**Background**
Field geologists and surveyors need a pocket transit: a hand-held compass and clinometer in one closing case. They use it to take bearings, slopes, and the lie of rock beds. They work alone, often with a notebook in the other hand, in rain and dust. Between stops it rides in a belt pouch or a vehicle. The maker is a small precision-instrument workshop.

**Goals**
- Bearings to 1 degree, with the needle at rest within 5 seconds.
- Any local declination can be set by the user.
- The needle can be levelled where the earth's vertical field is 30 to 50 microtesla, up or down.
- Dip and dip direction of a rock face from one placement, from level to vertical, dip to 2 degrees.
- Vertical angles to 15 minutes of arc, over 75 degrees up and down.
- A bearing stays readable while the user writes it down. For long runs of bearings the compass can also stay live without a hand on its control.
- That control takes at most 6 N and moves at least 1 mm, so that it can be felt through a glove.
- With the case shut, the needle's bearing is protected however the controls were left, against jolts of 10 g.

**Constraints**
- Closed size at most 110 x 80 x 40 mm; mass at most 400 g.
- It slides into the tripod clamp that users own: two facing jaws, 3 mm thick and 69 mm apart.
- Splash and dust protection to IP54; use from -20 to 50 C.
- No part may disturb the compass.
- 1,500 a year, at a works cost of at most $250.
- Tooling for the whole instrument: at most $30,000.
- One fitter assembles and adjusts them all, so at most one hour each.

# The design

**One lid for two of the three measurements**

The hardest request is dip and dip direction from one placement. A clinometer alone would need the instrument on edge for the dip and a second placement for the direction. If the lid's flat back lies on the rock while the body is held level, the hinge angle gives the dip and the needle the direction. So the lid becomes a measuring face, about 74 mm long and 71 wide, and the hinge carries dials.

I put the hinge axis 16.8 mm above the base, half the closed height of 33.5 mm. Opened flat, the lid's back then lies within 0.1 mm of the base's plane. The lid opens to 221 degrees, well past the 180 that a level bed needs. A dial on each side, ticked every 2 degrees, can be read to about 1. The lid also carries a mirror with a centre line, so the user sees target and scale together. A slotted sight folds up from the front of the body, and a short one from the lid.

The lid must stay where it is put. It weighs roughly 110 g, centred about 30 mm from the hinge: 0.03 N m. Each hinge screw squeezes a nylon and a wave washer, set to 0.1 N m in all.

The tripod jaws fix the width: the sides must stand outside 69 mm, so I take 71, with grooves 3.2 wide and 1.5 deep.

The case takes roughly 85 cm³ of metal. That is 230 g in aluminium, but about 720 g in brass, which fails the 400 g limit alone. Casting dies for body and lid would take most of the tooling money, and the hinge, seal and thread bores would still need machining. Both are milled from 6061-T6, which asks for round inside corners.

**A dry needle, levelled and braked**

The scale's inner edge is at 27 mm radius, where one degree is 0.47 mm. The needle is 53.4 mm long with tips 0.2 mm wide, under half a degree.

A liquid filling would damp it. But the cavity holds about 33 cm³, and a light oil grows by some 0.09% per degree: 2 cm³ over 70 degrees. That needs a bellows, and every shaft through the wall would have to hold liquid. I choose a dry compass, with the ring magnet turning inside a copper pan. Eddy currents brake the swing and vanish at rest.

A brass clip of about 57 mg slides on the pointer from 7 to 18 mm out. Its moment of 4 to 10 µN m, over the magnet's 0.17 A m², balances about 23 to 59 microtesla. On the other arm it serves the other hemisphere.

For declination the scale ring itself turns. A ring gripped from outside would need a seal round the whole window. Instead, a screwdriver turns a ten-tooth pinion in a front corner, under 92 teeth on the ring, so one turn moves the scale 39 degrees. One small O-ring seals it, a set screw locks it, and a waved spring keeps the ring on its ledge.

**Keeping the needle off its point**

If pressing held the needle, the user would have to keep pressing while writing. I reverse that: a spring clamps the needle, a finger frees it, and letting go keeps the reading. The spring, 0.4 mm wire with eight coils, has a rate of about 2.0 N/mm. Squeezed by 1.9 mm, it gives 3.9 N on the tail of a bronze lift arm. The arm rocks on a ledge, 8.45 mm from the spring and 24.95 mm from the pan's collar, so 3.9 x 8.45 / 24.95 = 1.3 N lifts pan and needle against the window, less their weight and friction.

The button must raise that tail by moving down. It could push the arm inboard of the ledge, but the scale ring and window lie above there. So a small rocking plate reverses the motion. Its fulcrum is the point of a threaded bushing. A lever under the base turns the bushing by 135 degrees, which raises the fulcrum by 0.375 mm and leaves the needle live with no finger on the button.

That setting must not leave the needle loose in the shut case. A 1 mm pin behind the button stands 0.9 mm proud, and the lid presses it flush onto the arm. The first 0.6 mm lift the needle to the window, and the last 0.3 mm bend the arm to clamp it. The moulded acetal short sight ends in prongs that clasp the shut lid to the long sight's pin.

**A quarter of a degree on a 21 mm radius**

For vertical angles a pendulum would need no setting, but at 21 mm radius 15 minutes is only 0.09 mm, read in a moving hand. I use a tubular vial on an arm that a lever turns through the floor. Six vernier divisions span 11 degrees, so each falls 10 minutes short of two scale degrees. The greased O-ring round the lever's post seals it and holds the setting.

**Making 1,500 a year**

The cost aim decides the scales: all but the vernier are laser-cut and engraved aluminium plates, bonded on, so a spoilt one never scraps a milled part. The needle lock's pins and bushings and the declination shaft are turned brass, the hinge screws stainless 316, the lift arm laser-cut phosphor bronze. Only three pieces need moulds: short sight, ABS seal retainer and silicone button. Glass, vials, jewel, magnet, pivot, O-rings, spring pins, washers and small screws are bought. All metal but the magnet is of non-magnetic grades.

The fitter's hour decides the keys: a flat squares up the floor scale to about a degree, which truing the vial takes out, a peg sets the index point, and split rings snap in over window and mirror.

Assembly starts with side vials and floor scale, which a jig centres on the post's bore, then the clinometer from both sides, whose vials are trued and bonded. The lid pin goes in from above and is closed by its bush. Lift pin, spring, plunger and rocking plate go in from below, and the lift arm slides in to trap them. Pivot, bushing, pan, declination drive, scale ring, needle and window follow. The bushing is set by its slot before its lever goes on. Sights and lid come next, and last the dials, zeroed with the lid shut.

**Verdicts**

- Closed size: met, 96.1 x 71 x 33.5 mm over the clasp.
- Mass: met by estimate. Case 230 g, glass 34 g and small pieces roughly 50 g make 314 g, under the rated 360 g and the limit of 400 g; to be weighed.
- Bearing to 1 degree: the one-degree scale allows it; pivot friction and the 5 seconds are to be tested.
- Declination: met, all round.
- Levelling: met by calculation, 23 to 59 microtesla.
- Dip: to be tested. The 2-degree ticks cover the whole range and are read to about 1, which leaves 1 degree for levelling the body and zeroing the dials.
- Vertical angle: to be tested. The vernier reads to 10 minutes over 90 degrees each way, but a floor scale bonded 0.1 mm off centre would cost up to 20 more at 75 degrees. The nearest vernier line can be 5 minutes out and the post's 0.03 mm of play from side to side can cost another 5, so a jig on the post's bore centres the scale within 0.1 x 5 / 20 = 0.025 mm, and its flat is cut back by 0.2 mm to clear the seat. At worst that makes 5 + 5 + 5 = 15 minutes, with nothing to spare for the vial, the sights and the engraving. So the post's play must be taken up, and those errors added in, before release.
- Holding a reading, and staying live: met as drawn. The clamp presses with about 1 N, and the lever's last 80 degrees raise the arm's tail by 2 x 80 / 360 = 0.44 mm, where freeing the needle takes 0.5 x 8.45 / 24.95 = 0.17 mm. It is not yet shown with the longer button arm.
- Control: missed. It moves 0.8 mm, and I estimate 4.8 N at first and up to 7.3 N at the end. The strong spring is the price of the clamp. The button's arm on the rocking plate must be 1.4 times the spring's: 0.8 x 1.4 = 1.1 mm, and 5.5 / 1.4 N plus 1.8 N of friction = 5.7 N, to be measured, as the friction is a guess. The live setting and the clamp must then be worked out again, as the button's friction takes 1.4 times as much from the spring.
- Protection when shut: missed by estimate. The lid pin works at either setting. But with the needle left live, a jolt loads the clasp with at least 7.5 N, and at 50 C the lid holds only to 6.9 N. The lid pin must press more softly, and then be tested. Pan and needle weigh about 7 g, so 1 N holds to about 14 g, but at the tolerance limits little is left above 10 g. A hard fall can still land the jewel on its point.
- Tripod: met, 1 mm of grip a side.
- IP54 and temperature: to be tested. With the thinnest cord, the bushing's seal may be squeezed by only 7%, so its neck must grow from 7.2 to 7.4 mm.
- No disturbance of the compass: to be tested. The metals are non-magnetic grades, but cold-drawn stainless springs can be faintly magnetic.
- Works cost and tooling: not costed. Laser-cut scales and only three moulds serve them, but both must be priced against $250 and $30,000 before release.
- Fitter's hour: to be tested.

Two more places are thin. With the needle left live, the lid pin takes 2.1 N for its return spring, 1.15 N/mm squeezed by 1.8 mm, and 1 x 24.95 / 12.65 = 2.0 N for a clamp of 1 N. So the shut lid pulls on its clasp with at least 4.1 x 62 / 77 = 3.3 N, and a 10 g jolt adds 0.11 x 98 x 30 / 77 = 4.2 N: 7.5 N in all. Prongs 2.2 mm wide and 0.85 thick, with barbs of 0.25, would let go at 2.3 to 2.9 N. So they are 4.4 wide and 0.9 thick, with barbs of 0.35. Each has a rate of about 25 N/mm, with the give of its root, and its spread times the wedging of barb on pin peaks at 0.15 to 0.18 mm. The clasp then lets go at 2 x 25 x 0.15 = 7.5 N to 2 x 25 x 0.18 = 9 N. At 50 C the acetal may lose a quarter of that, but the hinge's friction adds 0.1 / 0.077 = 1.3 N: 5.6 + 1.3 = 6.9 N. That is 0.6 N short, and more if the arm's 0.3 mm of bend clamps harder than 1 N. The pin's spring and the arm's finger must be softer, and their forces worked out. Spread by 0.32 mm, the prongs are strained by about 1.8%, which acetal stands often. The price is a lid that takes up to 9 + 1.3 = 10.3 N to open. And the tripod groove leaves 0.9 mm of wall beside the bushing's thread; a trial body must show that it stands tapping and the clamp.

The longer button arm and the other changes asked for here are not yet in the model that follows, and hold up its release.

design.py (build123d, millimetres) builds the pieces and their assembly, and ends with product, the parts list, where each made piece names the folder of its shop programs. Part 1 of 2:

FILE: design.py
"""Geologist's pocket transit with a mirror lid, hinge dials, folding sights, clinometer and needle lock."""
from math import acos, atan, atan2, cos, degrees, hypot, pi, radians, sin, sqrt, tan

from build123d import *


LID_OPEN, SIGHT_RAISED, SHORT_RAISED, BEARING = 131.5, 51, 55, 72
LID_TRAVEL, SIGHT_DROP, SHORT_BACK, TIP_RANGE = 221, 7.5, -3, (-98, 148)

# Outline and main hinge; the compass axis is z
HALF, CORNER_R, BODY_H, LID_TOP = 35.5, 43.5, 23, 33.5
HINGE_X, HINGE_Z, CHEEK_R, CHEEK_Y, TONGUE_Y = -38.2, 16.8, 16.7, 28.5, 28.2
RECESS_R, SHOULDER_X, NOSE, NOSE_R, LID_HEEL = 17.5, -27.8, 6.5, 5.5, 3.3
THROAT_Z, THROAT_R, THROAT_SLOPE = 10.7, 6.2, 55  # underside of the tongue
JOURNAL_D, JOURNAL_Y, TAKE_UP, HINGE_THREAD, THREAD_Y, TAP_Y = 5, 24.5, 1, (4, 0.7), (17, 22.5), 15
WASHER_BORE, WASHER_Y, WAVE_GAP, FLANGE = 10.5, 32.2, 0.85, (9.8, 0.8)  # friction stack under each dial; the wave washer fills its gap, and is drawn flat
HEAD_D, SOCKET = 5.5, (2.5, 2)
PLATE_T, TICK_W, TICK_DEEP = 0.5, 0.15, 0.3

# Sides of the body
GROOVE_X, GROOVE_Z, GROOVE_W, GROOVE_DEEP = -6, 10.4, 3.2, 1.5
VIAL_X, VIAL_Y, VIAL_Z, VIAL_D, SIDE_VIAL_L, PEEK = -16.2, 32, 3.1, 5, 12, (7.7, 3.4)
INDEX_X, INDEX_DEEP, THUMB, THUMB_DEEP = -14.2, 0.3, (10, 3), 1.3

# Cavity: (radius, floor) of each step, from the window down
WINDOW_STEP, RETAINER_STEP, RING_STEP, TEETH_STEP, WELL = (33.1, 17.8), (31.3, 16.7), (30.7, 15), (29.8, 12.7), (27.5, 4.3)
WINDOW_R, WINDOW_Z, GLASS_T, RING_GAP = 33, 19, 2, 14
RING_WIRE, RING_GROOVE = (1.4, 0.8), (0.6, 0.9)  # flat wire of the split rings, and depth and width of their grooves
SCALE_R, SCALE_Z, SCALE_T, RETAINER_R, RETAINER_Z = 27, 16, 0.6, 29.7, 16.9
PEG_R, PEG_D, PEG_Z, SCALE_FLAT = 30.45, 1.4, 16.1, 24.2  # keys of the index point and of the floor scale
WAVE_R, WAVE_WIRE, WAVES, WAVE_SQUEEZE, WAVE_OPEN = 30.25, 0.5, 6, 0.4, 6  # friction spring of the azimuth ring

# Lid
POCKET_R, MIRROR_R, MIRROR_Z, MIRROR_BED = 33.4, 33.15, 28.4, (31.5, 0.2)  # a bed for silicone inside the mirror's seat
OVAL_X, OVAL, RELIEF_Y, RELIEF_Z, BUTTON_POCKET = -24.3, (12, 9.5), 14, 26.2, (5.6, 4.2)
HEEL_GAP = 0.3  # between the shut lid's heel and the tongue
RULE = [(23.8, 26.6), (23.8, 32.6), (-24, 32.6), (-20.3, 26.6)]
RULE_ZERO, RULE_MM = 21, 40

# Sights
PIN_D, KNUCKLE_R, SIDE_PLAY = 2, 2, 0.1
SIGHT_X, SIGHT_Z, BRACKET_Y, BRACKET_FOOT, SLOT_Z, CLASP_SLOT = 38.8, 23.7, 16.3, 3, 21.5, 5.2
SIGHT_Y, SIGHT_FORK_Y, SIGHT_T, SIGHT_ROOT, SIGHT_WAIST = 12.5, 7.4, 2.7, 9, (36, 6.2)
SLIT_W, SLIT_X, FORK_DEEP = 5, 6.5, 3.3
SIGHT_L, SLIT_END, TIP_TONGUE, TIP_EYE, TIP_CONE, NEST, NEST_DEEP = 55, 48, 6, 7.5, 7, (16.5, 11), 1.5
SHORT_X, SHORT_Z, SHORT_W, LUG_Y, LUG_GAP_X = 38.4, 28.2, 5, 6, 35
EYE_X, EYE_R, EYE_T, POINT, PEEP_D, PEEP_CONE = 9, 5, 3.6, 1.3, 2.5, 7.5
PRONG_T, PRONG_W, PRONG_L, BARB, FLARE = 0.9, 4.4, 6.5, 0.35, 0.3  # the clasp holds the lid against a jolt of 10 g

# Declination drive: a pinion under a crown gear
DECL_ANGLE, DECL_Z, DECL_BORE, DECL_SINK, DECL_IN, DECL_L = -45, 10.5, 7.5, 13.5, 27.8, 12.6
DECL_MOUTH, DECL_STEP = 8.2, 7.2  # the bore is wider where the lock screw breaks in, so that the seal passes untouched
MODULE, PINION_TEETH, FLANK, PINION_FACE, PINION_BORE = 0.6, 10, 25, 2.4, 2.5
CROWN_TEETH, CROWN_FLANK = 92, 30  # the same base pitch as the pinion's
CROWN_R, CROWN_TIP, CROWN_ROOT, NECK_D, DRIVER_SLOT = (28, 29.6), 13, 14.48, 4.4, (1, 1)
DECL_SEAL_AT, LOCK_AT = 5.95, 8.85  # the seal lies inboard of the lock screw, whose thread would leak

# Clinometer
POST_D, POST_FLATS, BOSS_R, BOSS_Z, ARM_T, GLAND = 9, 7, 7.5, 5, 1.5, (12.6, 3.2)
LEVER_Z, LEVER_HUB, LEVER_L, LEVER_END, LEVER_WELL = (0.2, 2), 8, 19.5, 3.5, (24.5, 2.2)
VERNIER_R, ROUND_VIAL, ROUND_VIAL_X, TUBE_VIAL_L, TUBE_VIAL_Y, CRADLE_Z = 21, (10, 4), -15.7, 18, -17.5, 8.6
VERNIER_W, CUP_D, CUP_Z, CRADLE, CRADLE_PLAY, VEE_DEEP = 13, 12.2, 10.2, (20, 7.5), 0.3, 0.13
BEVEL_R, BEVEL_LAND = 17.5, 0.2
ADAPTER_HEX, ADAPTER_Z, ADAPTER_PITCH, RELIEF, PIVOT_D, PIVOT_Z = 10, (0.3, 8), 0.5, 0.9, 2, (3, 17)

# Needle, drawn locked: lifted off its pivot and held against the window
NEEDLE_LIFT, JEWEL, CAP_D, CAP_STEM, CAP_FLAT, CAP_BORE, CAP_HEAD = 0.5, (3, 1.2), 8, 7, 3.1, 5, 1.8  # height of the cap's head
POINTER_R, POINTER_T, POINTER_W, PAD_R, MAGNET, MAGNET_Z = 26.7, 0.4, 1.6, 22, (16, 2), 13.2
WEIGHT_R, WEIGHT_L, WEIGHT_T, HEM_R, HEM = 13, 5, 0.3, 0.25, 185
PAN_D, PAN_WALL, PAN_Z, SLEEVE_D, COLLAR_D = 20.6, 0.8, (11.8, 16), 4, 5  # sleeve and collar

# Needle lock
BUTTON_X, LOCK_Y, BUTTON_D, BUTTON_Z, STROKE = 25.5, 28.6, 5, (22.8, 26.6), 0.8
ROCK, LEDGE_Z, LEDGE_SLOT, LEDGE_AT, NECK_SLOT = 1.9, 10.2, (10, 1.6), 29.6, 3.2
LIFT_T, LIFT_W, TAIL_W, LIFT_SAG, LIFT_DROP = 1, 3, 1.8, 1.5, 2.6
SWASH, SWASH_TILT, SWASH_GAP, SWASH_ROOF, FORK_W, PILOT_D, DIMPLE_D = (6.4, 2.8, 0.8), 12, 0.45, 14.1, 1.1, 0.9, 1.4
LIFT_PIN_D, STEM_D, STEM_TOP, PIN_STOP_Z, PIN_SEAL_Z, PIN_GROOVE_D = 3.1, 2, 25.6, 19.6, 17, 2.15
OVERTRAVEL = 0.3  # under the lift pin's stop, so that the spring bends the lift arm and clamps the needle
PLUNGER_D, PLUNGER_TOP, PLUNGER_STEM, SPRING_TOP = 3, 15.4, (1.7, 4.2), 21.3
SPRING_D, SPRING_WIRE, SPRING_COILS, SPRING_FREE = 2.8, 0.4, 8, 7.8  # 3.9 N at rest, which clamps the needle with 1 N
MODE_BORE, MODE_THREAD, MODE_CORE, MODE_PITCH = (9.8, 5.5), (9, 12), 8, 1
MODE_Z, MODE_NECK, MODE_SPIGOT, ROCKER_D, LEVER_TAP_Z = (1.5, 2.7, 3.4, 5.2, 9.7), 7.2, 6, 1.4, 6
MODE_LEVER, MODE_HUB, MODE_LEVER_Z, MODE_REST, MODE_SWING = (9, 4, 2.5), 8.5, 0.2, 180, 135
MODE_WELL, REBATE, LEAD_IN = (5.6, 3.3), (11.5, 2.1), 0.5

# Transport lock: the shut lid presses a pin behind the button onto the lift arm's finger, wherever the mode lever stands
LID_PIN_AT, LID_PIN_D, LID_PIN_BORE, FINGER_END, FINGER_W = 40.1, 1, 2, 39.8, 1.2
LID_PIN_GAP, LID_PIN_CLAMP = 0.6, 0.3  # its travel to lift the needle, and then to bend the arm and clamp it
BUSH_D, BUSH_Z, LID_SEAL_Z = 2.4, (20.7, 22), 19.7
RETURN_D, RETURN_WIRE, RETURN_COILS, RETURN_FREE, RETURN_Z = 1.8, 0.25, 8, 4.9, (15, 19)

MODE_X, PLUNGER_X = BUTTON_X - ROCK, BUTTON_X - 2 * ROCK
LIFT_ANGLE, LIFT_REACH = degrees(atan2(LOCK_Y, PLUNGER_X)), hypot(PLUNGER_X, LOCK_Y)
FULCRUM = WELL[0] - 0.05
COLLAR_Z = LEDGE_Z + LIFT_T - (FULCRUM - COLLAR_D / 2) * tan(radians(LIFT_SAG))
JEWEL_Z, CAP_Z = PIVOT_Z[1], WINDOW_Z - CAP_HEAD
DRILL_POINT = tan(radians(31))
LEAD_TAN = tan(radians(30))  # the slope of points, vees and lead-ins
TAIL_Z = LEDGE_Z + LIFT_T + (LIFT_REACH - FULCRUM) * tan(radians(LIFT_SAG))
FINGER_Z, LID_PIN_STROKE = TAIL_Z + (LID_PIN_AT - LIFT_REACH) * tan(radians(LIFT_SAG)), LID_PIN_GAP + LID_PIN_CLAMP
SWASH_RISE, DIMPLE = tan(radians(SWASH_TILT)) * ROCK, DIMPLE_D / 2 * DRILL_POINT
SWASH_Z = TAIL_Z + SWASH_GAP + SWASH[2] + SWASH_RISE  # the plate's top, over its fulcrum
ROCKER_Z = SWASH_Z - (SWASH[2] - DIMPLE) / cos(radians(SWASH_TILT))
FLANGE_Y, GLASS_TOP, MIRROR_SEAT = WASHER_Y + 1 + WAVE_GAP, WINDOW_Z + GLASS_T, MIRROR_Z + GLASS_T
WINDOW_GROOVE_Z, MIRROR_GROOVE_Z = GLASS_TOP + RING_WIRE[1] - RING_GROOVE[1], MIRROR_Z - RING_GROOVE[1]
PITCH_R = MODULE * PINION_TEETH / 2
CLASP_ANGLE = degrees(atan2(SHORT_Z - SIGHT_Z, SHORT_X - SIGHT_X))
CLASP_AT = hypot(SHORT_Z - SIGHT_Z, SHORT_X - SIGHT_X)
UP, DOWN = (Align.CENTER, Align.CENTER, Align.MIN), (Align.CENTER, Align.CENTER, Align.MAX)
FROM_X, TO_X = (Align.MIN, Align.CENTER), (Align.MAX, Align.CENTER)
CUT = Mode.SUBTRACT


def polar(r, angle, centre=(0, 0)):
    return centre[0] + r * cos(radians(angle)), centre[1] + r * sin(radians(angle))


def side(y):
    """A sketch plane in x and z at this y; its normal points to -y."""
    return Plane.XZ.offset(-y)


def near(vertices, *points):
    return [vertices.sort_by_distance((*p, 0))[0] for p in points]


def turned(*points):
    """A piece of revolution about z, from its (radius, z) corners."""
    with BuildPart() as piece:
        with BuildSketch(Plane.XZ):
            Polygon(*points, align=None)
        revolve(axis=Axis.Z)
    return piece.part


def ring(bore, outside, z0, z1):
    return turned((bore / 2, z0), (outside / 2, z0), (outside / 2, z1), (bore / 2, z1))


def rod(d, z0, z1):
    return ring(0, d, z0, z1)


def lead_in(d):
    """The 30 degree chamfer at the mouth of a bore that an O-ring enters."""
    return turned((0, 0), (d / 2 + LEAD_IN / 2, 0), (d / 2, LEAD_IN / 2 / LEAD_TAN), (0, LEAD_IN / 2 / LEAD_TAN))


def drilled(d, floor):
    """A hole from the body's top face, which ends in the drill's point."""
    return turned((0, BODY_H), (0, floor - d / 2 * DRILL_POINT), (d / 2, floor), (d / 2, BODY_H))


def ring_groove(wall, z):
    return rod(2 * (wall + RING_GROOVE[0]), z, z + RING_GROOVE[1])


def flatted(r, flat, corner=0):
    """A circle with a flat on its +x side."""
    with BuildSketch(mode=Mode.PRIVATE) as sketch:
        Circle(r)
        with Locations((flat, 0)):
            Rectangle(r, 2 * r, align=FROM_X, mode=CUT)
        if corner:
            fillet(sketch.vertices().group_by(Axis.X)[-1], corner)
    return sketch.sketch


def ticks(radius, marks):
    """Radial ticks from (angle, length); a negative length runs inward from the radius."""
    with BuildSketch(mode=Mode.PRIVATE) as sketch:
        for length in {length for _, length in marks}:
            with Locations([Rot(0, 0, a) * Pos(radius + length / 2, 0) for a, k in marks if k == length]):
                Rectangle(abs(length), TICK_W)
    return sketch.sketch


def tick_length(n, short):
    return short * (2 if n % 10 == 0 else 1.5 if n % 5 == 0 else 1)


def plan(rear):
    """The outline that body and lid share: a square with its front corners turned off."""
    with BuildSketch(mode=Mode.PRIVATE) as sketch:
        Circle(CORNER_R)
        Rectangle(HALF, 2 * HALF, align=FROM_X, mode=Mode.INTERSECT)
        Rectangle(-rear, 2 * HALF, align=TO_X)
    return sketch.sketch


def tongue_profile():
    """The slope under the tongue stops the lid's heel at the end of its travel."""
    heel = Vector(LID_HEEL, LID_TOP - HINGE_Z).rotate(Axis.Z, LID_TRAVEL) + Vector(HINGE_X, HINGE_Z)
    foot, throat = [(heel.X + (heel.Y - z) / tan(radians(THROAT_SLOPE)), z) for z in (0, THROAT_Z)]
    nose = [(HINGE_X - NOSE, THROAT_Z), (HINGE_X - NOSE, BODY_H)]
    with BuildSketch(mode=Mode.PRIVATE) as sketch:
        Polygon((0, 0), (0, BODY_H), *nose[::-1], throat, foot, align=None)
        fillet(near(sketch.vertices(), throat), THROAT_R)
        fillet(near(sketch.vertices(), *nose), NOSE_R - 0.2)
    return sketch.sketch


def lug_profile(centre, root, foot):
    """A knuckle on a front face, with a flank that runs from it to the foot."""
    with BuildSketch(mode=Mode.PRIVATE) as sketch:
        with Locations(centre):
            Circle(KNUCKLE_R)
            Rectangle(KNUCKLE_R, centre[1] - root, align=Align.MAX)
        reach = Vector(foot) - Vector(centre)
        turn = degrees(acos(KNUCKLE_R / reach.length)) * (1 if reach.Y < 0 else -1)
        corners = [foot, polar(KNUCKLE_R, degrees(atan2(reach.Y, reach.X)) + turn, centre), centre, (centre[0], root), (foot[0], root)]
        Polygon(*(corners if reach.Y < 0 else corners[::-1]), align=None)
    return sketch.sketch


def rule_outline():
    with BuildSketch(mode=Mode.PRIVATE) as sketch:
        Polygon(*RULE, align=None)
        fillet(sketch.vertices(), 1.5)
    return sketch.sketch

def make_body():
    corner = Plane(origin=(*polar(CORNER_R, DECL_ANGLE), DECL_Z), x_dir=(*polar(1, DECL_ANGLE + 90), 0), z_dir=(*polar(1, DECL_ANGLE), 0))
    with BuildPart() as body:
        extrude(plan(SHOULDER_X), BODY_H)
        with BuildSketch(Plane.XZ):  # room for the lid's cheeks
            with Locations((HINGE_X, HINGE_Z)):
                Circle(RECESS_R)
                Rectangle(RECESS_R, RECESS_R, align=Align.MIN)
        extrude(amount=HALF, both=True, mode=CUT)
        extrude(Plane.XZ * tongue_profile(), TONGUE_Y, both=True)
        extrude(Plane.XZ * lug_profile((SIGHT_X, SIGHT_Z), BODY_H, (HALF, BRACKET_FOOT)), BRACKET_Y, both=True)
        with BuildSketch(Plane.XY.offset(SLOT_Z)) as slots:  # gaps for the long sight and the clasp
            with Locations((HALF, 0)):
                Rectangle(8, CLASP_SLOT, align=FROM_X)
                with GridLocations(0, SIGHT_Y + SIGHT_FORK_Y, 1, 2):
                    Rectangle(8, SIGHT_Y - SIGHT_FORK_Y + 2 * SIDE_PLAY, align=FROM_X)
            fillet(slots.vertices(), 1.3)
        extrude(amount=8, mode=CUT)
        with Locations(side(0) * Pos(SIGHT_X, SIGHT_Z)):
            Cylinder(PIN_D / 2, 2 * BRACKET_Y, mode=CUT)

        # one side, then mirrored: hinge bores, tripod groove, dial index, vial pocket and its slot
        with BuildPart(mode=Mode.PRIVATE) as cuts:
            with Locations(side(0) * Pos(HINGE_X, HINGE_Z)):
                add(rod(JOURNAL_D, JOURNAL_Y - TAKE_UP, TONGUE_Y))
                add([rod(HINGE_THREAD[0], TAP_Y, TONGUE_Y), rod(HINGE_THREAD[0] - HINGE_THREAD[1], TAP_Y - 1.2, TONGUE_Y)])  # M4
            with BuildSketch(side(-HALF)):
                with Locations((GROOVE_X, GROOVE_Z)):
                    SlotOverall(CORNER_R, GROOVE_W, align=FROM_X)
            extrude(amount=-GROOVE_DEEP)
            with BuildSketch(side(-HALF)) as index:
                Polygon((INDEX_X, HINGE_Z), (INDEX_X - 10, HINGE_Z), (INDEX_X - 10, HINGE_Z - 10), align=None)
                fillet(near(index.vertices(), (INDEX_X, HINGE_Z)), 0.8)
            extrude(amount=-INDEX_DEEP)
            with BuildSketch(side(-HALF)):
                with Locations((VIAL_X, VIAL_Z)):
                    SlotOverall(*PEEK)
            extrude(amount=VIAL_Y - HALF)
            with BuildPart() as cradle:
                with BuildSketch(Plane.XY.offset(VIAL_Z)):
                    with Locations((VIAL_X, -VIAL_Y)):
                        SlotCenterToCenter(SIDE_VIAL_L, VIAL_D)
                extrude(amount=-VIAL_Z)
                with Locations((VIAL_X, -VIAL_Y, VIAL_Z)):
                    Cylinder(VIAL_D / 2, SIDE_VIAL_L, rotation=(0, 90, 0))
                    with GridLocations(SIDE_VIAL_L, 0, 2, 1):
                        Sphere(VIAL_D / 2)
        add([cuts.part, cuts.part.mirror(Plane.XZ)], mode=CUT)

        # cavity, with the groove of the window ring and the boss of the clinometer
        for r, floor in (WINDOW_STEP, RETAINER_STEP, RING_STEP, TEETH_STEP, WELL):
            add(rod(2 * r, floor, BODY_H), mode=CUT)
        add(ring_groove(WINDOW_STEP[0], WINDOW_GROOVE_Z), mode=CUT)
        with Locations((PEG_R, 0)):  # notch for the retainer's peg
            add(rod(PEG_D + 0.1, PEG_Z - 0.3, BODY_H), mode=CUT)
        add(rod(2 * WELL[0], WELL[1], BOSS_Z))
        with BuildSketch(Plane.XY.offset(WELL[1])):  # the straight side of its seat keeps the floor scale roughly square, and a jig centres it
            add(flatted(WELL[0] - 0.2, SCALE_FLAT, 6.5), rotation=-90)
            Circle(BOSS_R, mode=CUT)
        extrude(amount=BOSS_Z - WELL[1], mode=CUT)
        add([rod(POST_D, 0, BOSS_Z), rod(GLAND[0], 0, GLAND[1])], mode=CUT)
        with BuildSketch() as well:  # the lever's recess ends its swing
            Circle(LEVER_WELL[0])
            with Locations((-LEVER_END, 0)):
                Rectangle(HALF, 2 * HALF, align=TO_X, mode=CUT)
            fillet(well.vertices().group_by(Axis.X)[0], 3.1)
            Circle(LEVER_HUB + 0.5)
        extrude(amount=LEVER_WELL[1], mode=CUT)

        # declination corner: countersunk bore, thumb notch and lock screw
        with Locations(corner):
            step = DECL_IN + DECL_STEP - CORNER_R
            CounterSinkHole(DECL_MOUTH / 2, DECL_SINK / 2, -step, 90)
            add([rod(DECL_BORE, WELL[0] - 1 - CORNER_R, 0), Pos(0, 0, step) * Rot(180, 0, 0) * lead_in(DECL_BORE)], mode=CUT)
        with BuildSketch(corner):
            with Locations((0, BODY_H - DECL_Z)):
                SlotOverall(*THUMB)
        extrude(amount=-THUMB_DEEP, mode=CUT)
        with Locations(polar(DECL_IN + LOCK_AT, DECL_ANGLE)):
            add(rod(3, 0, DECL_Z), mode=CUT)

        # needle lock
        with Locations((BUTTON_X, LOCK_Y)):
            add([rod(BUTTON_D + 0.5, BUTTON_Z[0] - STROKE, BODY_H), rod(STEM_D + 0.1, SWASH_ROOF, BODY_H), rod(LIFT_PIN_D, SWASH_ROOF, PIN_STOP_Z)], mode=CUT)
            add(Pos(0, 0, SWASH_ROOF) * lead_in(LIFT_PIN_D), mode=CUT)
        with Locations((PLUNGER_X, LOCK_Y)):
            add(rod(PLUNGER_D, SWASH_ROOF, SPRING_TOP), mode=CUT)
        with Locations(polar(LID_PIN_AT, LIFT_ANGLE)):
            add([drilled(BUSH_D, BUSH_Z[0]), drilled(LID_PIN_BORE, RETURN_Z[0]), drilled(LID_PIN_D + 0.1, SWASH_ROOF)], mode=CUT)
        with Locations((MODE_X, LOCK_Y)):
            add([rod(d, 0, roof) for d, roof in (MODE_BORE, MODE_THREAD, (MODE_CORE, SWASH_ROOF))], mode=CUT)  # M9 x 1
            add(Pos(0, 0, MODE_WELL[1]) * lead_in(MODE_BORE[0]), mode=CUT)
        with BuildSketch():  # the corner is rebated, so that a finger reaches both flanks of the mode lever
            with Locations((MODE_X - REBATE[0], LOCK_Y - REBATE[0])):
                RectangleRounded(HALF, HALF, REBATE[0], align=Align.MIN)
        extrude(amount=REBATE[1], mode=CUT)
        with BuildSketch():  # a recess in the rebate ends the lever's swing
            with Locations((MODE_X, LOCK_Y)):
                Circle(MODE_WELL[0])
                SlotArc(CenterArc((0, 0), MODE_LEVER[0] + 0.2, MODE_REST, MODE_SWING, mode=Mode.PRIVATE), MODE_LEVER[1])
                SlotArc(CenterArc((0, 0), MODE_WELL[0] + 0.5, MODE_REST + 5, MODE_SWING - 10, mode=Mode.PRIVATE), MODE_LEVER[1])
                with PolarLocations(MODE_LEVER[0] / 2 + 0.1, 2, MODE_REST, MODE_SWING, endpoint=True):
                    Rectangle(MODE_LEVER[0] + 0.2, MODE_LEVER[1])
        extrude(amount=MODE_WELL[1], mode=CUT)
        for width, height in (LEDGE_SLOT, (NECK_SLOT, BODY_H)):  # T-slot: its floor is the lift arm's ledge
            with BuildSketch(Plane.XY.offset(LEDGE_Z)):
                SlotCenterPoint(polar(LEDGE_AT - 4, LIFT_ANGLE), polar(LEDGE_AT, LIFT_ANGLE), width)
            extrude(amount=height, mode=CUT)
    return body.part

def make_lid():
    """Drawn shut, in the body's coordinates."""
    with BuildPart() as lid:
        extrude(Plane.XY.offset(BODY_H) * plan(HINGE_X + LID_HEEL), LID_TOP - BODY_H)
        for y in (-CHEEK_Y, HALF):
            with BuildSketch(side(y)):
                with Locations((HINGE_X, HINGE_Z)):
                    Circle(CHEEK_R)
                    Rectangle(CHEEK_R, CHEEK_R, align=Align.MIN)
            extrude(amount=HALF - CHEEK_Y)
        for face in (side(-HALF) * Pos(HINGE_X, HINGE_Z), side(HALF) * Pos(HINGE_X, HINGE_Z) * Rot(180, 0, 0)):
            with Locations(face):
                Cylinder(CHEEK_R + 0.3, PLATE_T, align=DOWN, mode=CUT)
                CounterBoreHole(JOURNAL_D / 2, WASHER_BORE / 2, HALF - WASHER_Y, HALF - CHEEK_Y)
        extrude(side(-HALF) * offset(rule_outline(), 0.1, mode=Mode.PRIVATE), PLATE_T, dir=(0, 1, 0), mode=CUT)
        add([rod(2 * POCKET_R, BODY_H, MIRROR_SEAT), rod(2 * MIRROR_BED[0], BODY_H, MIRROR_SEAT + MIRROR_BED[1]), ring_groove(POCKET_R, MIRROR_GROOVE_Z)], mode=CUT)
        with Locations((HINGE_X / 2, 0, BODY_H)):  # the heel is relieved, so that the lid shuts on its sides and cannot bind beside the hinge
            Box(-HINGE_X, 2 * CHEEK_Y, HEEL_GAP, align=UP, mode=CUT)
        with Locations((HALF, 0, RELIEF_Z)):  # room for the folded long sight
            Box(16, 2 * RELIEF_Y, 8, align=DOWN, mode=CUT)
        extrude(Plane.XZ * lug_profile((SHORT_X, SHORT_Z), RELIEF_Z, (HALF, LID_TOP)), LUG_Y, both=True)
        with Locations((HALF, 0, SHORT_Z)):  # room for the short sight
            Box(16, SHORT_W + 2 * SIDE_PLAY, 8, align=DOWN, mode=CUT)
        with Locations((SHORT_X - EYE_X, 0)):
            add(rod(2 * EYE_R + 1, BODY_H, SHORT_Z), mode=CUT)
        with BuildSketch(Plane.XY.offset(LID_TOP)):
            with Locations((LUG_GAP_X, 0)):
                RectangleRounded(8, SHORT_W + 2 * SIDE_PLAY, 1.3, align=FROM_X)
        extrude(amount=-8, mode=CUT)
        with Locations(side(0) * Pos(SHORT_X, SHORT_Z)):
            Cylinder(PIN_D / 2, 2 * LUG_Y, mode=CUT)
        with BuildSketch(Plane.XY.offset(LID_TOP)):
            with Locations((OVAL_X, 0)):
                SlotOverall(*OVAL)
        extrude(amount=-8, mode=CUT)
        with Locations((BUTTON_X, LOCK_Y, BODY_H)):  # it clears the button, which frees the needle; the face beside it presses the lid pin
            Cylinder(BUTTON_POCKET[0] / 2, BUTTON_POCKET[1], align=UP, mode=CUT)
    return lid.part


def engraved(outline, marks, thickness):  # the white filling of the ticks, put in after dyeing, is left off
    with BuildPart() as plate:
        extrude(outline, thickness, dir=(0, 0, 1))
        extrude(Plane.XY.offset(thickness) * marks, TICK_DEEP, dir=(0, 0, -1), mode=CUT)
    return plate.part


def annulus(inner, outer):
    with BuildSketch(mode=Mode.PRIVATE) as sketch:
        Circle(outer)
        Circle(inner, mode=CUT)
    return sketch.sketch


def make_dial(hand):
    """Two degrees a tick over the lid's travel; the two dials count opposite ways. The screw's head centres each."""
    marks = [(hand * 2 * n, -tick_length(n, 1.3)) for n in range(LID_TRAVEL // 2 + 1)]
    return engraved(annulus(HEAD_D / 2 + 0.1, CHEEK_R - 0.1), ticks(CHEEK_R - 0.3, marks), PLATE_T)


def make_near_dial():
    return make_dial(-1)


def make_far_dial():
    return make_dial(1)


def make_rule():
    with BuildSketch() as marks:
        for n in range(RULE_MM + 1):
            with Locations((RULE_ZERO - n, RULE[1][1] - 0.2)):
                Rectangle(TICK_W, tick_length(n, 1.4), align=(Align.CENTER, Align.MAX))
    return engraved(rule_outline(), marks.sketch, PLATE_T)


def make_azimuth_scale():
    marks = [(n, tick_length(n, 1)) for n in range(360)]
    return engraved(annulus(SCALE_R, CROWN_R[1]), ticks(SCALE_R + 0.2, marks), SCALE_T)


def make_floor_scale():
    """Degrees inside, and outside them grades to 100% in steps of 5."""
    angles = ticks(VERNIER_R + 0.1, [(n, tick_length(n, 1.2)) for n in range(181)])
    grades = ticks(VERNIER_R + 3.5, [(90 + degrees(atan(n / 20)), 1 if n % 2 else 1.6) for n in range(-20, 21)])
    return engraved(Rot(0, 0, -90) * flatted(WELL[0] - 0.4, SCALE_FLAT - 0.2, 6.5) - Circle(BOSS_R + 0.1), angles + grades, PLATE_T)


def vernier_marks():
    """Angle and inner end of each tick: six divisions span eleven degrees, and read to ten minutes."""
    return [(90 + n * 11 / 6, VERNIER_R - (1.5 if n % 3 else 2.5)) for n in range(-6, 7)]


def bevel_z(r):
    """The vernier is bevelled down to 0.4 above the floor scale, against parallax."""
    return BOSS_Z + BEVEL_LAND + (ARM_T - BEVEL_LAND) * (VERNIER_R - r) / (VERNIER_R - BEVEL_R)


def post_section(d, flats, corner):
    with BuildSketch(mode=Mode.PRIVATE) as sketch:
        Circle(d / 2)
        Rectangle(flats, 2 * d, mode=Mode.INTERSECT)
        fillet([v for v in sketch.vertices() if abs(v.X) > flats / 2 - 0.01], corner)
    return sketch.sketch


def make_vernier_arm():
    deck, half, past = BOSS_Z + ARM_T, 2 * VEE_DEEP * LEAD_TAN, VERNIER_R + 0.3
    with BuildPart() as arm:
        with BuildSketch(Plane.XY.offset(BOSS_Z)) as outline:
            with Locations((0, TUBE_VIAL_Y)):
                Rectangle(VERNIER_W, 2 * VERNIER_R, align=(Align.CENTER, Align.MIN))
            Circle(VERNIER_R, mode=Mode.INTERSECT)
            SlotCenterPoint((ROUND_VIAL_X / 2, 0), (ROUND_VIAL_X, 0), CUP_D)
            with Locations((0, TUBE_VIAL_Y)):
                Rectangle(*CRADLE)
            fillet([v for v in outline.vertices() if abs(abs(v.X) - VERNIER_W / 2) < 0.01], 2.1)
            add(post_section(POST_D + 0.1, POST_FLATS + 0.1, 1.3), mode=CUT)
        extrude(amount=ARM_T)
        with BuildSketch(Plane.XZ.rotated((0, 0, 60))):
            Polygon((BEVEL_R, deck), (past, bevel_z(past)), (past, deck), align=None)
        revolve(axis=Axis.Z, revolution_arc=60, mode=CUT)
        with Locations((ROUND_VIAL_X, 0)):
            add(ring(ROUND_VIAL[0] + 0.1, CUP_D, deck, CUP_Z))
        with Locations((0, TUBE_VIAL_Y, CRADLE_Z)):
            Box(*CRADLE, CRADLE_Z - deck, align=DOWN)
        with BuildSketch(Plane.YZ):  # wider than its vial, which is trued in its bed
            with Locations((TUBE_VIAL_Y, CRADLE_Z)):
                SlotCenterToCenter(CRADLE_PLAY, VIAL_D)
        extrude(amount=CRADLE[0] / 2, both=True, mode=CUT)
        for angle, start in vernier_marks():
            z = bevel_z(start)
            with BuildSketch(Plane.YZ.rotated((0, 0, angle)).offset(start)):
                Polygon((0, z - VEE_DEEP), (half, z + VEE_DEEP), (-half, z + VEE_DEEP), align=None)
            extrude(amount=3, dir=(*polar(past - start, angle), bevel_z(past) - z), mode=CUT)
    return arm.part


def make_clinometer_lever():
    with BuildPart() as lever:
        with BuildSketch(Plane.XY.offset(LEVER_Z[0])) as paddle:
            Circle(LEVER_HUB)
            Rectangle(LEVER_L, 4.5, align=FROM_X)
            with Locations((LEVER_L, 0)):
                Circle(LEVER_END)
            fillet([v for v in paddle.vertices() if abs(v.Y) > 1], 3.2)
        extrude(amount=LEVER_Z[1] - LEVER_Z[0])
        add(rod(POST_D - 0.03, LEVER_Z[1], BOSS_Z))  # a close fit: this play costs 5 minutes of arc
        extrude(Plane.XY.offset(BOSS_Z) * post_section(POST_D - 0.1, POST_FLATS, 1.5), ARM_T - 0.2)
        add(rod(5, 0, BODY_H), mode=CUT)  # M5 x 0.5
    return lever.part


def make_pivot_adapter():
    seat, (z0, z1) = BOSS_Z + ARM_T, ADAPTER_Z
    with BuildPart() as adapter:
        with BuildSketch(Plane.XY.offset(seat)):
            RegularPolygon(ADAPTER_HEX / 2, 6, major_radius=False)
        extrude(amount=z1 - seat)
        add(turned((0, z0), (2.15, z0), (2.5, z0 + 0.35), (2.5, seat - RELIEF), (2.15, seat - RELIEF), (2.15, seat), (0, seat)))  # M5 x 0.5
        add(rod(PIVOT_D + 0.02, PIVOT_Z[0], z1), mode=CUT)  # blind: its floor sets the pivot's height
    return adapter.part


def seat_z(r):
    """The cone on which the pan's sleeve lifts and centres the cap."""
    return JEWEL_Z - (r - JEWEL[0] / 2 - 0.05) * DRILL_POINT


def make_needle_cap():
    """The flat of its stem lies under the north arm, and keys pointer and magnet to each other."""
    jewel, bore, stem = JEWEL[0] / 2 + 0.05, CAP_BORE / 2, CAP_STEM / 2 - 0.04
    with BuildPart() as cap:
        add(turned((0, WINDOW_Z), (0, JEWEL_Z + JEWEL[1]), (jewel, JEWEL_Z + JEWEL[1]), (jewel, JEWEL_Z), (bore, seat_z(bore)), (bore, MAGNET_Z),
                   (stem, MAGNET_Z), (stem, CAP_Z), (CAP_D / 2, CAP_Z), (CAP_D / 2, WINDOW_Z - 0.8), (CAP_D / 2 - 0.8, WINDOW_Z)))
        with Locations((CAP_FLAT + 1, 0, CAP_Z)):
            Box(2, CAP_D, CAP_Z - MAGNET_Z, align=DOWN, mode=CUT)
    return cap.part


def make_pointer():
    """Its tips are 0.2 wide, under half a degree, and run 0.3 from the azimuth scale."""
    with BuildPart() as pointer:
        with BuildSketch():
            Circle(CAP_D / 2 + 0.5)
            Rectangle(2 * PAD_R, POINTER_W)
            with PolarLocations(0, 2):
                Polygon((PAD_R, -0.5), (POINTER_R, -0.1), (POINTER_R, 0.1), (PAD_R, 0.5), align=None)
            with GridLocations(2 * PAD_R, 0, 2, 1):
                RectangleRounded(2.6, 2.6, 0.4)
            add(flatted(CAP_STEM / 2, CAP_FLAT + 0.02), mode=CUT)
        extrude(amount=POINTER_T)
    return pointer.part


def make_dip_weight():
    """A clip, pinched on the pointer so that it slides stiffly: from 7 to 18 out on the arm that rises, it balances 24 to 60 microtesla of dip."""
    r = HEM_R + WEIGHT_T / 2
    with BuildPart() as clip:
        with BuildSketch(Plane.YZ):
            with BuildLine():
                leg = Line((-POINTER_W / 2, -WEIGHT_T / 2), (POINTER_W / 2, -WEIGHT_T / 2))
                hem = JernArc(leg @ 1, leg % 1, r, HEM)
                PolarLine(hem @ 1, POINTER_W, HEM)
            trace(line_width=WEIGHT_T)
        extrude(amount=WEIGHT_L / 2, both=True)
    return clip.part


def make_damper_pan():
    r, (z0, z1) = PAN_D / 2, PAN_Z
    return turned((SLEEVE_D / 2, z0), (r, z0), (r, z1), (r - PAN_WALL, z1), (r - PAN_WALL, z0 + PAN_WALL), (SLEEVE_D / 2, z0 + PAN_WALL))


def make_pan_sleeve():
    bore, r = PIVOT_D / 2 + 0.05, SLEEVE_D / 2 + 0.015
    return turned((bore, COLLAR_Z), (COLLAR_D / 2, COLLAR_Z), (COLLAR_D / 2, PAN_Z[0]), (r, PAN_Z[0]), (r, seat_z(r)), (r - 0.3, seat_z(r - 0.3)), (bore, seat_z(r - 0.3)))

def make_lift_arm():  # drawn straight; the lock spring bends it by about 0.3
    """The eye lies round the pivot; the ears rock on the ledge, in its T-slot. The plunger presses its tail, the lid pin its finger."""
    with BuildPart() as arm:
        with BuildSketch():
            with Locations((LEDGE_AT, 0)):
                Circle(LEDGE_SLOT[0] / 2 - 0.3)
            with Locations((FULCRUM + 0.1, 0)):
                Rectangle(10, 12, align=TO_X, mode=CUT)
            Rectangle(LEDGE_AT, LIFT_W, align=FROM_X)
            SlotCenterPoint((LEDGE_AT, 0), (LIFT_REACH, 0), TAIL_W)
            SlotCenterPoint((LIFT_REACH, 0), (FINGER_END, 0), FINGER_W)
            Circle(COLLAR_D / 2 + 0.3)
            Circle(PIVOT_D / 2 + 0.2, mode=CUT)
        extrude(amount=LIFT_T)
    return arm.part


def make_swash_plate():
    """Its forks lie on the pilots of plunger and lift pin, which keep its dimple in line with the mode bushing's point."""
    with BuildPart() as plate:
        with BuildSketch():
            SlotOverall(*SWASH[:2])
            with PolarLocations(ROCK - FORK_W / 2 - 0.25, 2):
                SlotOverall(SWASH[1] + FORK_W, FORK_W, align=FROM_X, mode=CUT)
        extrude(amount=SWASH[2])
        Cone(DIMPLE_D / 2, 0, DIMPLE, align=UP, mode=CUT)
    return plate.part


def pilot(tip, plate, r):
    """Profile of a pilot, and of the cone above it that bears on a fork of the swash plate."""
    apex = plate - FORK_W / 2 * sqrt(1 / LEAD_TAN ** 2 - (SWASH_RISE / ROCK) ** 2)
    return (0, tip), (0.2, tip), (PILOT_D / 2, tip + 0.25), *[(k, apex + k / LEAD_TAN) for k in (PILOT_D / 2, r)]


def make_plunger():
    """Its pilot passes through the swash plate and presses on the lift arm's tail. Its stem stands in the spring, and keeps it from cocking in its bore."""
    r, stem, top = PLUNGER_D / 2 - 0.05, PLUNGER_STEM[0] / 2, PLUNGER_TOP + PLUNGER_STEM[1]
    return turned(*pilot(TAIL_Z, SWASH_Z - SWASH_RISE, r), (r, PLUNGER_TOP - 0.2), (r - 0.12, PLUNGER_TOP),
                  (stem, PLUNGER_TOP), (stem, top - 0.4), (stem - 0.2, top), (0, top))


def make_lock_spring():
    return ring(SPRING_D - 2 * SPRING_WIRE, SPRING_D, 0, SPRING_TOP - PLUNGER_TOP)


def make_lift_pin():
    """Its pilot ends the stroke on the mode bushing."""
    r, stem, shoulder, top, neck = LIFT_PIN_D / 2 - 0.05, STEM_D / 2, PIN_STOP_Z - OVERTRAVEL, STEM_TOP, PIN_GROOVE_D / 2
    return turned(*pilot(MODE_Z[-1] + STROKE, SWASH_Z + SWASH_RISE, r), (r, PIN_SEAL_Z - 0.4), (neck, PIN_SEAL_Z - 0.4), (neck, PIN_SEAL_Z + 0.4),
                  (r, PIN_SEAL_Z + 0.4), (r, shoulder - 0.6), (r - 0.15, shoulder), (stem, shoulder),
                  (stem, top - 2), (stem - 0.25, top - 2), (stem - 0.25, top - 0.8), (stem, top - 0.8), (stem, top), (0, top))


def make_button():
    with BuildPart() as button:
        add(rod(BUTTON_D, *BUTTON_Z))
        fillet(button.edges().sort_by(Axis.Z)[-1], 0.7)
        add(rod(STEM_D - 0.2, BUTTON_Z[0], STEM_TOP), mode=CUT)
        add(ring(STEM_D - 0.5, STEM_D, STEM_TOP - 1.9, STEM_TOP - 0.9))  # bead in the groove of the stem
    return button.part


def make_lid_pin():
    """Drawn up, against its bush. The shut lid presses it flush with the body's top face."""
    r, stem, neck, tip, top = LID_PIN_BORE / 2 - 0.03, LID_PIN_D / 2, LID_PIN_D / 2 + 0.02, FINGER_Z + LID_PIN_GAP, BODY_H + LID_PIN_STROKE
    return turned((0, tip), (stem - 0.15, tip), (stem, tip + 0.15), (stem, RETURN_Z[1]), (r, RETURN_Z[1]),
                  (r, LID_SEAL_Z - 0.4), (neck, LID_SEAL_Z - 0.4), (neck, LID_SEAL_Z + 0.4), (r, LID_SEAL_Z + 0.4),
                  (r, BUSH_Z[0]), (stem, BUSH_Z[0]), (stem, top - 0.15), (stem - 0.15, top), (0, top))


def make_lid_pin_spring():
    return ring(RETURN_D - 2 * RETURN_WIRE, RETURN_D, 0, RETURN_Z[1] - RETURN_Z[0])


def make_lid_pin_bush():
    """Pressed in flush with the floor of the button's seat, it keeps the lid pin in."""
    r, bore, (z0, z1) = BUSH_D / 2 + 0.015, LID_PIN_D / 2 + 0.05, BUSH_Z
    return turned((bore, z0), (r - 0.1, z0), (r, z0 + 0.25), (r, z1), (bore, z1))


def make_mode_bushing():
    """Screwing it in raises the swash plate's fulcrum, which leaves the needle free while the lid is open.
    It is set by its slot, 55 degrees short of where the needle's clamp lets go; then the lever is drawn onto its knurl."""
    r, thread, spigot, post, (z0, z1, z2, z3, z4) = MODE_BORE[0] / 2 - 0.1, MODE_THREAD[0] / 2, MODE_SPIGOT / 2 + 0.02, ROCKER_D / 2, MODE_Z
    point = ROCKER_Z - 0.12
    with BuildPart() as bushing:
        add(turned((0, z0), (spigot - 0.2, z0), (spigot, z0 + 0.3), (spigot, z1), (r, z1), (r, z2), (MODE_NECK / 2, z2), (MODE_NECK / 2, z3), (thread, z3),
                   (thread, z4 - 0.4), (thread - 0.6, z4), (post, z4), (post, point - (post - 0.15) / LEAD_TAN), (0.15, point), (0, point)))  # M9 x 1; its relief is the seal's groove
        with Locations((0, 0, z0)):
            Box(2 * MODE_SPIGOT, *DRIVER_SLOT, align=UP, mode=CUT)
        add([rod(2, z0, LEVER_TAP_Z), rod(1.6, z0, LEVER_TAP_Z + 0.7)], mode=CUT)  # M2
    return bushing.part


def make_mode_lever():
    length, width, thick = MODE_LEVER
    with BuildPart() as lever:
        with BuildSketch():
            Circle(MODE_HUB / 2)
            SlotCenterPoint((length / 2, 0), (length, 0), width)
        extrude(amount=thick)
        add(rod(MODE_SPIGOT, MODE_Z[0] - MODE_LEVER_Z, thick), mode=CUT)
        with Locations(Rot(180, 0, 0)):
            CounterSinkHole(1.1, 2.25, counter_sink_angle=90)
    return lever.part


def make_seal_retainer():
    """It keeps the window's O-ring in its channel, backs the azimuth spring and carries the index point, which its peg sets on the line of sight."""
    with BuildPart() as retainer:
        add(ring(2 * RETAINER_R, 2 * RETAINER_STEP[0] - 0.2, RETAINER_Z, WINDOW_Z))
        with BuildSketch(Plane.XY.offset(RETAINER_Z)):
            Polygon((SCALE_R + 0.8, 0.12), (SCALE_R + 0.8, -0.12), (RETAINER_R + 0.2, -1.4), (RETAINER_R + 0.2, 1.4), align=None)
        extrude(amount=1)
        with Locations((PEG_R, 0)):
            add(rod(PEG_D, PEG_Z, RETAINER_Z))
        split(bisect_by=Plane.YZ.offset(-RING_STEP[0]), keep=Keep.TOP)  # flat for the gate
    return retainer.part


def wave_arcs():
    """The half waves of the azimuth spring, which lie up and down in turn."""
    crest, span = (RETAINER_Z - SCALE_Z + WAVE_SQUEEZE - WAVE_WIRE) / 2, (360 - WAVE_OPEN) / (2 * WAVES)
    return [Edge.make_three_point_arc((*polar(WAVE_R, a), 0), (*polar(sqrt(WAVE_R ** 2 - crest ** 2), a + span / 2), crest * (-1) ** n), (*polar(WAVE_R, a + span), 0))
            for n in range(2 * WAVES) for a in [WAVE_OPEN / 2 + n * span]]


def make_azimuth_spring():
    """A waved wire ring, drawn free. Squeezed between retainer and azimuth ring, it presses the ring on its ledge with 4 N."""
    path = Wire(wave_arcs())
    with BuildPart() as spring:
        with BuildSketch(Plane(path @ 0, z_dir=path % 0)):
            Circle(WAVE_WIRE / 2)
        sweep(path=path)
    return spring.part

def make_azimuth_ring():
    (r0, r1), rim, deep = CROWN_R, RING_STEP[0] - 0.05, CROWN_ROOT - CROWN_TIP
    half = deep * tan(radians(CROWN_FLANK))
    with BuildPart() as crown:
        add(turned((r0, CROWN_TIP), (r1, CROWN_TIP), (r1, RING_STEP[1]), (rim, RING_STEP[1]), (rim, SCALE_Z), (r0, SCALE_Z)))
        with BuildPart(mode=Mode.PRIVATE) as gap:
            with BuildSketch(Plane.YZ.offset(r0 - 1)):
                Polygon((0, CROWN_ROOT), (-half, CROWN_TIP), (half, CROWN_TIP), align=None)
            extrude(amount=r1 - r0 + 2)
        with PolarLocations(0, CROWN_TEETH):
            add(gap.part, mode=CUT)
    return crown.part


def make_declination_pinion():
    base, root, crest = PITCH_R * cos(radians(FLANK)), PITCH_R - 1.25 * MODULE, PITCH_R + MODULE

    def flank(radius, hand):
        involute = lambda a: tan(a) - a
        return polar(radius, hand * degrees(pi / 2 / PINION_TEETH + involute(radians(FLANK)) - involute(acos(min(1, base / radius)))))

    with BuildPart() as pinion:
        with BuildSketch(mode=Mode.PRIVATE) as tooth:
            with BuildLine():
                for hand in (-1, 1):
                    ThreePointArc(*[flank(k, hand) for k in (base, PITCH_R, crest)])
                Line(flank(crest, -1), flank(crest, 1))
                Polyline(flank(base, -1), polar(root - 0.1, -13), polar(root - 0.1, 13), flank(base, 1))
            make_face()
        with BuildSketch():
            Circle(root)
            with PolarLocations(0, PINION_TEETH, 90):
                add(tooth.sketch)
            Circle(PINION_BORE / 2, mode=CUT)
        extrude(amount=PINION_FACE)
    return pinion.part


def make_declination_screw():
    r, head, neck, spigot, seal, lock = DECL_BORE / 2 - 0.03, DECL_MOUTH / 2 - 0.03, NECK_D / 2, PINION_BORE / 2 + 0.015, DECL_SEAL_AT, LOCK_AT
    with BuildPart() as screw:
        add(turned((0, 0), (spigot - 0.15, 0), (spigot, 0.4), (spigot, PINION_FACE), (neck, PINION_FACE), (neck, seal - 1.35), (r, seal - 1.35),
                   (r, seal - 0.75), (2.95, seal - 0.75), (2.95, seal + 0.75), (r, seal + 0.75),
                   (r, lock - 1.55), (neck, lock - 1.55), (neck, lock + 1.55), (head, lock + 1.55), (head, DECL_L), (0, DECL_L)))
        with Locations((0, 0, DECL_L)):
            Box(DECL_MOUTH, *DRIVER_SLOT, align=DOWN, mode=CUT)
    return screw.part


def make_hinge_screw():
    """The lid turns on its shank. It does not bottom: its flange squeezes the washers, is set so that the lid turns with 0.1 N m, and takes up wear."""
    r, thread, flange, (tip, neck) = JOURNAL_D / 2 - 0.02, HINGE_THREAD[0] / 2, FLANGE[0] / 2, THREAD_Y
    profile = [(0, tip), (thread - 0.5, tip), (thread, tip + 0.5), (thread, neck), (thread - 0.5, neck), (thread - 0.5, JOURNAL_Y), (r - 0.25, JOURNAL_Y),
               (r, JOURNAL_Y + 0.7), (r, FLANGE_Y), (flange, FLANGE_Y), (flange, FLANGE_Y + FLANGE[1]), (HEAD_D / 2, FLANGE_Y + FLANGE[1]), (HEAD_D / 2, HALF), (0, HALF)]
    room = HALF - SOCKET[1]  # the drill's point takes the broach's chips
    return socket_screw(profile, SOCKET[0], HALF, SOCKET[1]) - turned((0, room - SOCKET[0] / 2 * DRILL_POINT), (SOCKET[0] / 2, room), (0, room))  # M4


def split_ring(wall):
    """Flat wire, wound on edge: it lies in its groove and on the face of the glass."""
    with BuildPart() as wire:
        with BuildSketch(Plane.XZ.rotated((0, 0, RING_GAP / 2))):
            with Locations((wall + RING_GROOVE[0], 0)):
                Rectangle(*RING_WIRE, align=(Align.MAX, Align.MIN))
        revolve(axis=Axis.Z, revolution_arc=360 - RING_GAP)
    return wire.part


def make_window_ring():
    return split_ring(WINDOW_STEP[0])


def make_mirror_ring():
    return split_ring(POCKET_R)


def blade(length):
    """Side view of a sight: a blade, flush with one side of the knuckle at its origin."""
    with BuildSketch(mode=Mode.PRIVATE) as sketch:
        Circle(KNUCKLE_R)
        with Locations((0, -KNUCKLE_R)):
            Rectangle(length, SIGHT_T, align=Align.MIN)
    return sketch.sketch


def make_long_sight():
    """Drawn opened flat, about its hinge pin."""
    waist = SIGHT_WAIST[1]
    with BuildPart() as sight:
        with BuildSketch(Plane.XZ):
            add(blade(SIGHT_L))
            with Locations((SIGHT_L, 0)):
                Circle(KNUCKLE_R)
        extrude(amount=SIGHT_Y, both=True)
        with BuildSketch():
            with BuildLine():
                Polyline((-KNUCKLE_R, 0), (-KNUCKLE_R, SIGHT_Y), (SIGHT_ROOT, SIGHT_Y))
                TangentArc(SIGHT_WAIST, (SIGHT_ROOT, SIGHT_Y), tangent=(-1, 0))
                Polyline(SIGHT_WAIST, (SIGHT_L + KNUCKLE_R, waist), (SIGHT_L + KNUCKLE_R, 0))
                mirror(about=Plane.XZ)
            make_face()
            RectangleRounded(2 * FORK_DEEP, 2 * SIGHT_FORK_Y, 1.3, mode=CUT)
            with Locations((SIGHT_L, 0)):
                RectangleRounded(2 * FORK_DEEP, TIP_TONGUE + 2 * SIDE_PLAY, 1.3, mode=CUT)
            with Locations((SLIT_X, 0)):
                SlotOverall(SLIT_END - SLIT_X, SLIT_W, align=FROM_X, mode=CUT)
        extrude(amount=KNUCKLE_R, both=True, mode=Mode.INTERSECT)
        with BuildSketch(Plane.XY.offset(-KNUCKLE_R)):  # nest for the folded short sight
            SlotOverall(2 * NEST[0], NEST[1])
        extrude(amount=NEST_DEEP, mode=CUT)
        with Locations(Plane.XZ), Locations((0, 0), (SIGHT_L, 0)):
            Cylinder(PIN_D / 2, 2 * SIGHT_Y, mode=CUT)
    return sight.part


def eye(x):
    """A round eye with a sighting point."""
    with BuildSketch(mode=Mode.PRIVATE) as sketch:
        with Locations((x, 0)):
            Circle(EYE_R)
            Polygon((EYE_R - 1, -2), (EYE_R + POINT, -0.2), (EYE_R + POINT, 0.2), (EYE_R - 1, 2), align=None)
    return sketch.sketch


def make_peep_tip():
    with BuildPart() as tip:
        extrude(Plane.XZ * blade(2 * TIP_EYE + POINT), EYE_R, both=True)
        with BuildSketch():
            add(eye(TIP_EYE))
            with Locations((-KNUCKLE_R, 0)):
                Rectangle(TIP_EYE, TIP_TONGUE, align=FROM_X)
        extrude(amount=KNUCKLE_R, both=True, mode=Mode.INTERSECT)
        with Locations((TIP_EYE, 0, SIGHT_T - KNUCKLE_R)):
            CounterSinkHole(PEEP_D / 2, TIP_CONE / 2, counter_sink_angle=90)
        Cylinder(PIN_D / 2, TIP_TONGUE, rotation=(90, 0, 0), mode=CUT)
    return tip.part


def make_short_sight():
    """Drawn opened straight, about its pin. Folded in, its flared prongs snap over the long sight's pin."""
    gap, point = PIN_D / 2 + 0.05, EYE_X + EYE_R + POINT
    with BuildPart() as sight:
        with BuildSketch(Plane.XZ):
            Polygon((0, 0), (EYE_X + EYE_R - 0.4, 0), (point, EYE_T - 0.8), (point, EYE_T), (EYE_X - EYE_R, EYE_T),
                    (EYE_X - EYE_R, KNUCKLE_R - 0.2), (0, KNUCKLE_R - 0.2), align=None)
        extrude(amount=EYE_R + 1, both=True, taper=0.6)
        with BuildSketch():
            add(eye(EYE_X))
            Rectangle(EYE_X, SHORT_W, align=FROM_X)
        extrude(amount=EYE_T, mode=Mode.INTERSECT)
        Cylinder(KNUCKLE_R, SHORT_W, rotation=(90, 0, 0))
        with BuildSketch(mode=Mode.PRIVATE) as prong:
            Polygon((0, gap), (CLASP_AT + 0.45, gap), (CLASP_AT + 0.8, gap - BARB), (PRONG_L, gap + PRONG_T),
                    (PRONG_L - 0.15, gap + PRONG_T + FLARE), (CLASP_AT + 0.75, gap + PRONG_T), (0, gap + PRONG_T), align=None)
        with BuildSketch(Plane.XZ):
            add([prong.sketch, prong.sketch.mirror(Plane.XZ)], rotation=CLASP_ANGLE)
        extrude(amount=PRONG_W / 2, both=True)
        with Locations((EYE_X, 0)):
            add(peep_hole(), mode=CUT)
        Cylinder(PIN_D / 2, SHORT_W, rotation=(90, 0, 0), mode=CUT)
    return sight.part


def peep_hole():
    return turned((0, -10), (PEEP_CONE / 2, -10), (PEEP_CONE / 2, 0), (PEEP_D / 2, (PEEP_CONE - PEEP_D) / 2), (PEEP_D / 2, EYE_T), (0, EYE_T))


# Bought pieces

def make_mirror():
    with BuildPart() as glass:
        add(rod(2 * MIRROR_R, MIRROR_Z, MIRROR_SEAT))
        with BuildSketch(Plane.XY.offset(MIRROR_Z)):  # the clear window in the silvering is drawn as an opening
            with Locations((OVAL_X, 0)):
                SlotOverall(*OVAL)
        extrude(amount=GLASS_T, mode=CUT)
        with Locations((0, 0, MIRROR_Z)):  # the etched centre line
            Box(2 * MIRROR_R, 0.25, 0.1, align=UP, mode=CUT)
    return glass.part


def make_pivot():  # its polished, round point is drawn flat
    r, (z0, z1) = PIVOT_D / 2, PIVOT_Z
    return turned((0, z0), (r - 0.15, z0), (r, z0 + 0.7), (r, z1 - 2.4), (0.05, z1), (0, z1))


def make_jewel():
    return turned((0, JEWEL_Z + NEEDLE_LIFT + 0.04), (0.8, JEWEL_Z), (JEWEL[0] / 2, JEWEL_Z), (JEWEL[0] / 2, JEWEL_Z + JEWEL[1]), (0, JEWEL_Z + JEWEL[1]))


def make_magnet():
    """Isotropic: it is magnetised after gluing, in a fixture that holds the needle by its two tips."""
    with BuildPart() as magnet:
        with BuildSketch(Plane.XY.offset(MAGNET_Z)):
            Circle(MAGNET[0] / 2)
            add(flatted(CAP_STEM / 2, CAP_FLAT + 0.02), mode=CUT)
        extrude(amount=MAGNET[1])
    return magnet.part


def make_round_vial():
    d, h = ROUND_VIAL
    with BuildPart() as vial:
        add(rod(d, 0, h))
        chamfer(vial.edges().sort_by(Axis.Z)[-1], 0.4)
        add(ring(4.4, 5, h - 0.1, h), mode=CUT)
    return vial.part


def make_tube_vial(length):
    return Cylinder(VIAL_D / 2 - 0.02, length)


def make_o_ring(bore, cord):
    """All are fitted with PTFE grease."""
    return Torus((bore + cord) / 2, cord / 2)


def make_spring_pin(length):  # drawn as fitted; free, it is 2.3 across
    """Light slotted pin, ISO 13337: its thin wall springs out and gives the hinge its friction."""
    with BuildPart() as pin:
        add(ring(PIN_D - 0.4, PIN_D + 0.04, -length / 2, length / 2))
        Box(PIN_D, 0.2, length, align=(Align.MIN, Align.CENTER, Align.CENTER), mode=CUT)
    return pin.part


def socket_screw(profile, across_flats, top, depth):
    with BuildPart() as screw:
        add(turned(*profile))
        with BuildSketch(Plane.XY.offset(top)):
            RegularPolygon(across_flats / 2, 6, major_radius=False)
        extrude(amount=-depth, mode=CUT)
    return screw.part


def make_lock_screw():
    return socket_screw([(0, -6), (1.15, -6), (1.5, -5.65), (1.5, 0), (0, 0)], 1.5, 0, 2)


def make_lever_screw():
    return socket_screw([(0, -5), (0.8, -5), (1, -4.8), (1, -1.24), (2.24, 0), (0, 0)], 1.3, 0, 0.9)


if __name__ == "__main__":
    lid = Pos(HINGE_X, 0, HINGE_Z) * Rot(0, -LID_OPEN, 0) * Pos(-HINGE_X, 0, -HINGE_Z)

    short = lid * Pos(SHORT_X, 0, SHORT_Z) * Rot(0, SHORT_RAISED, 0)
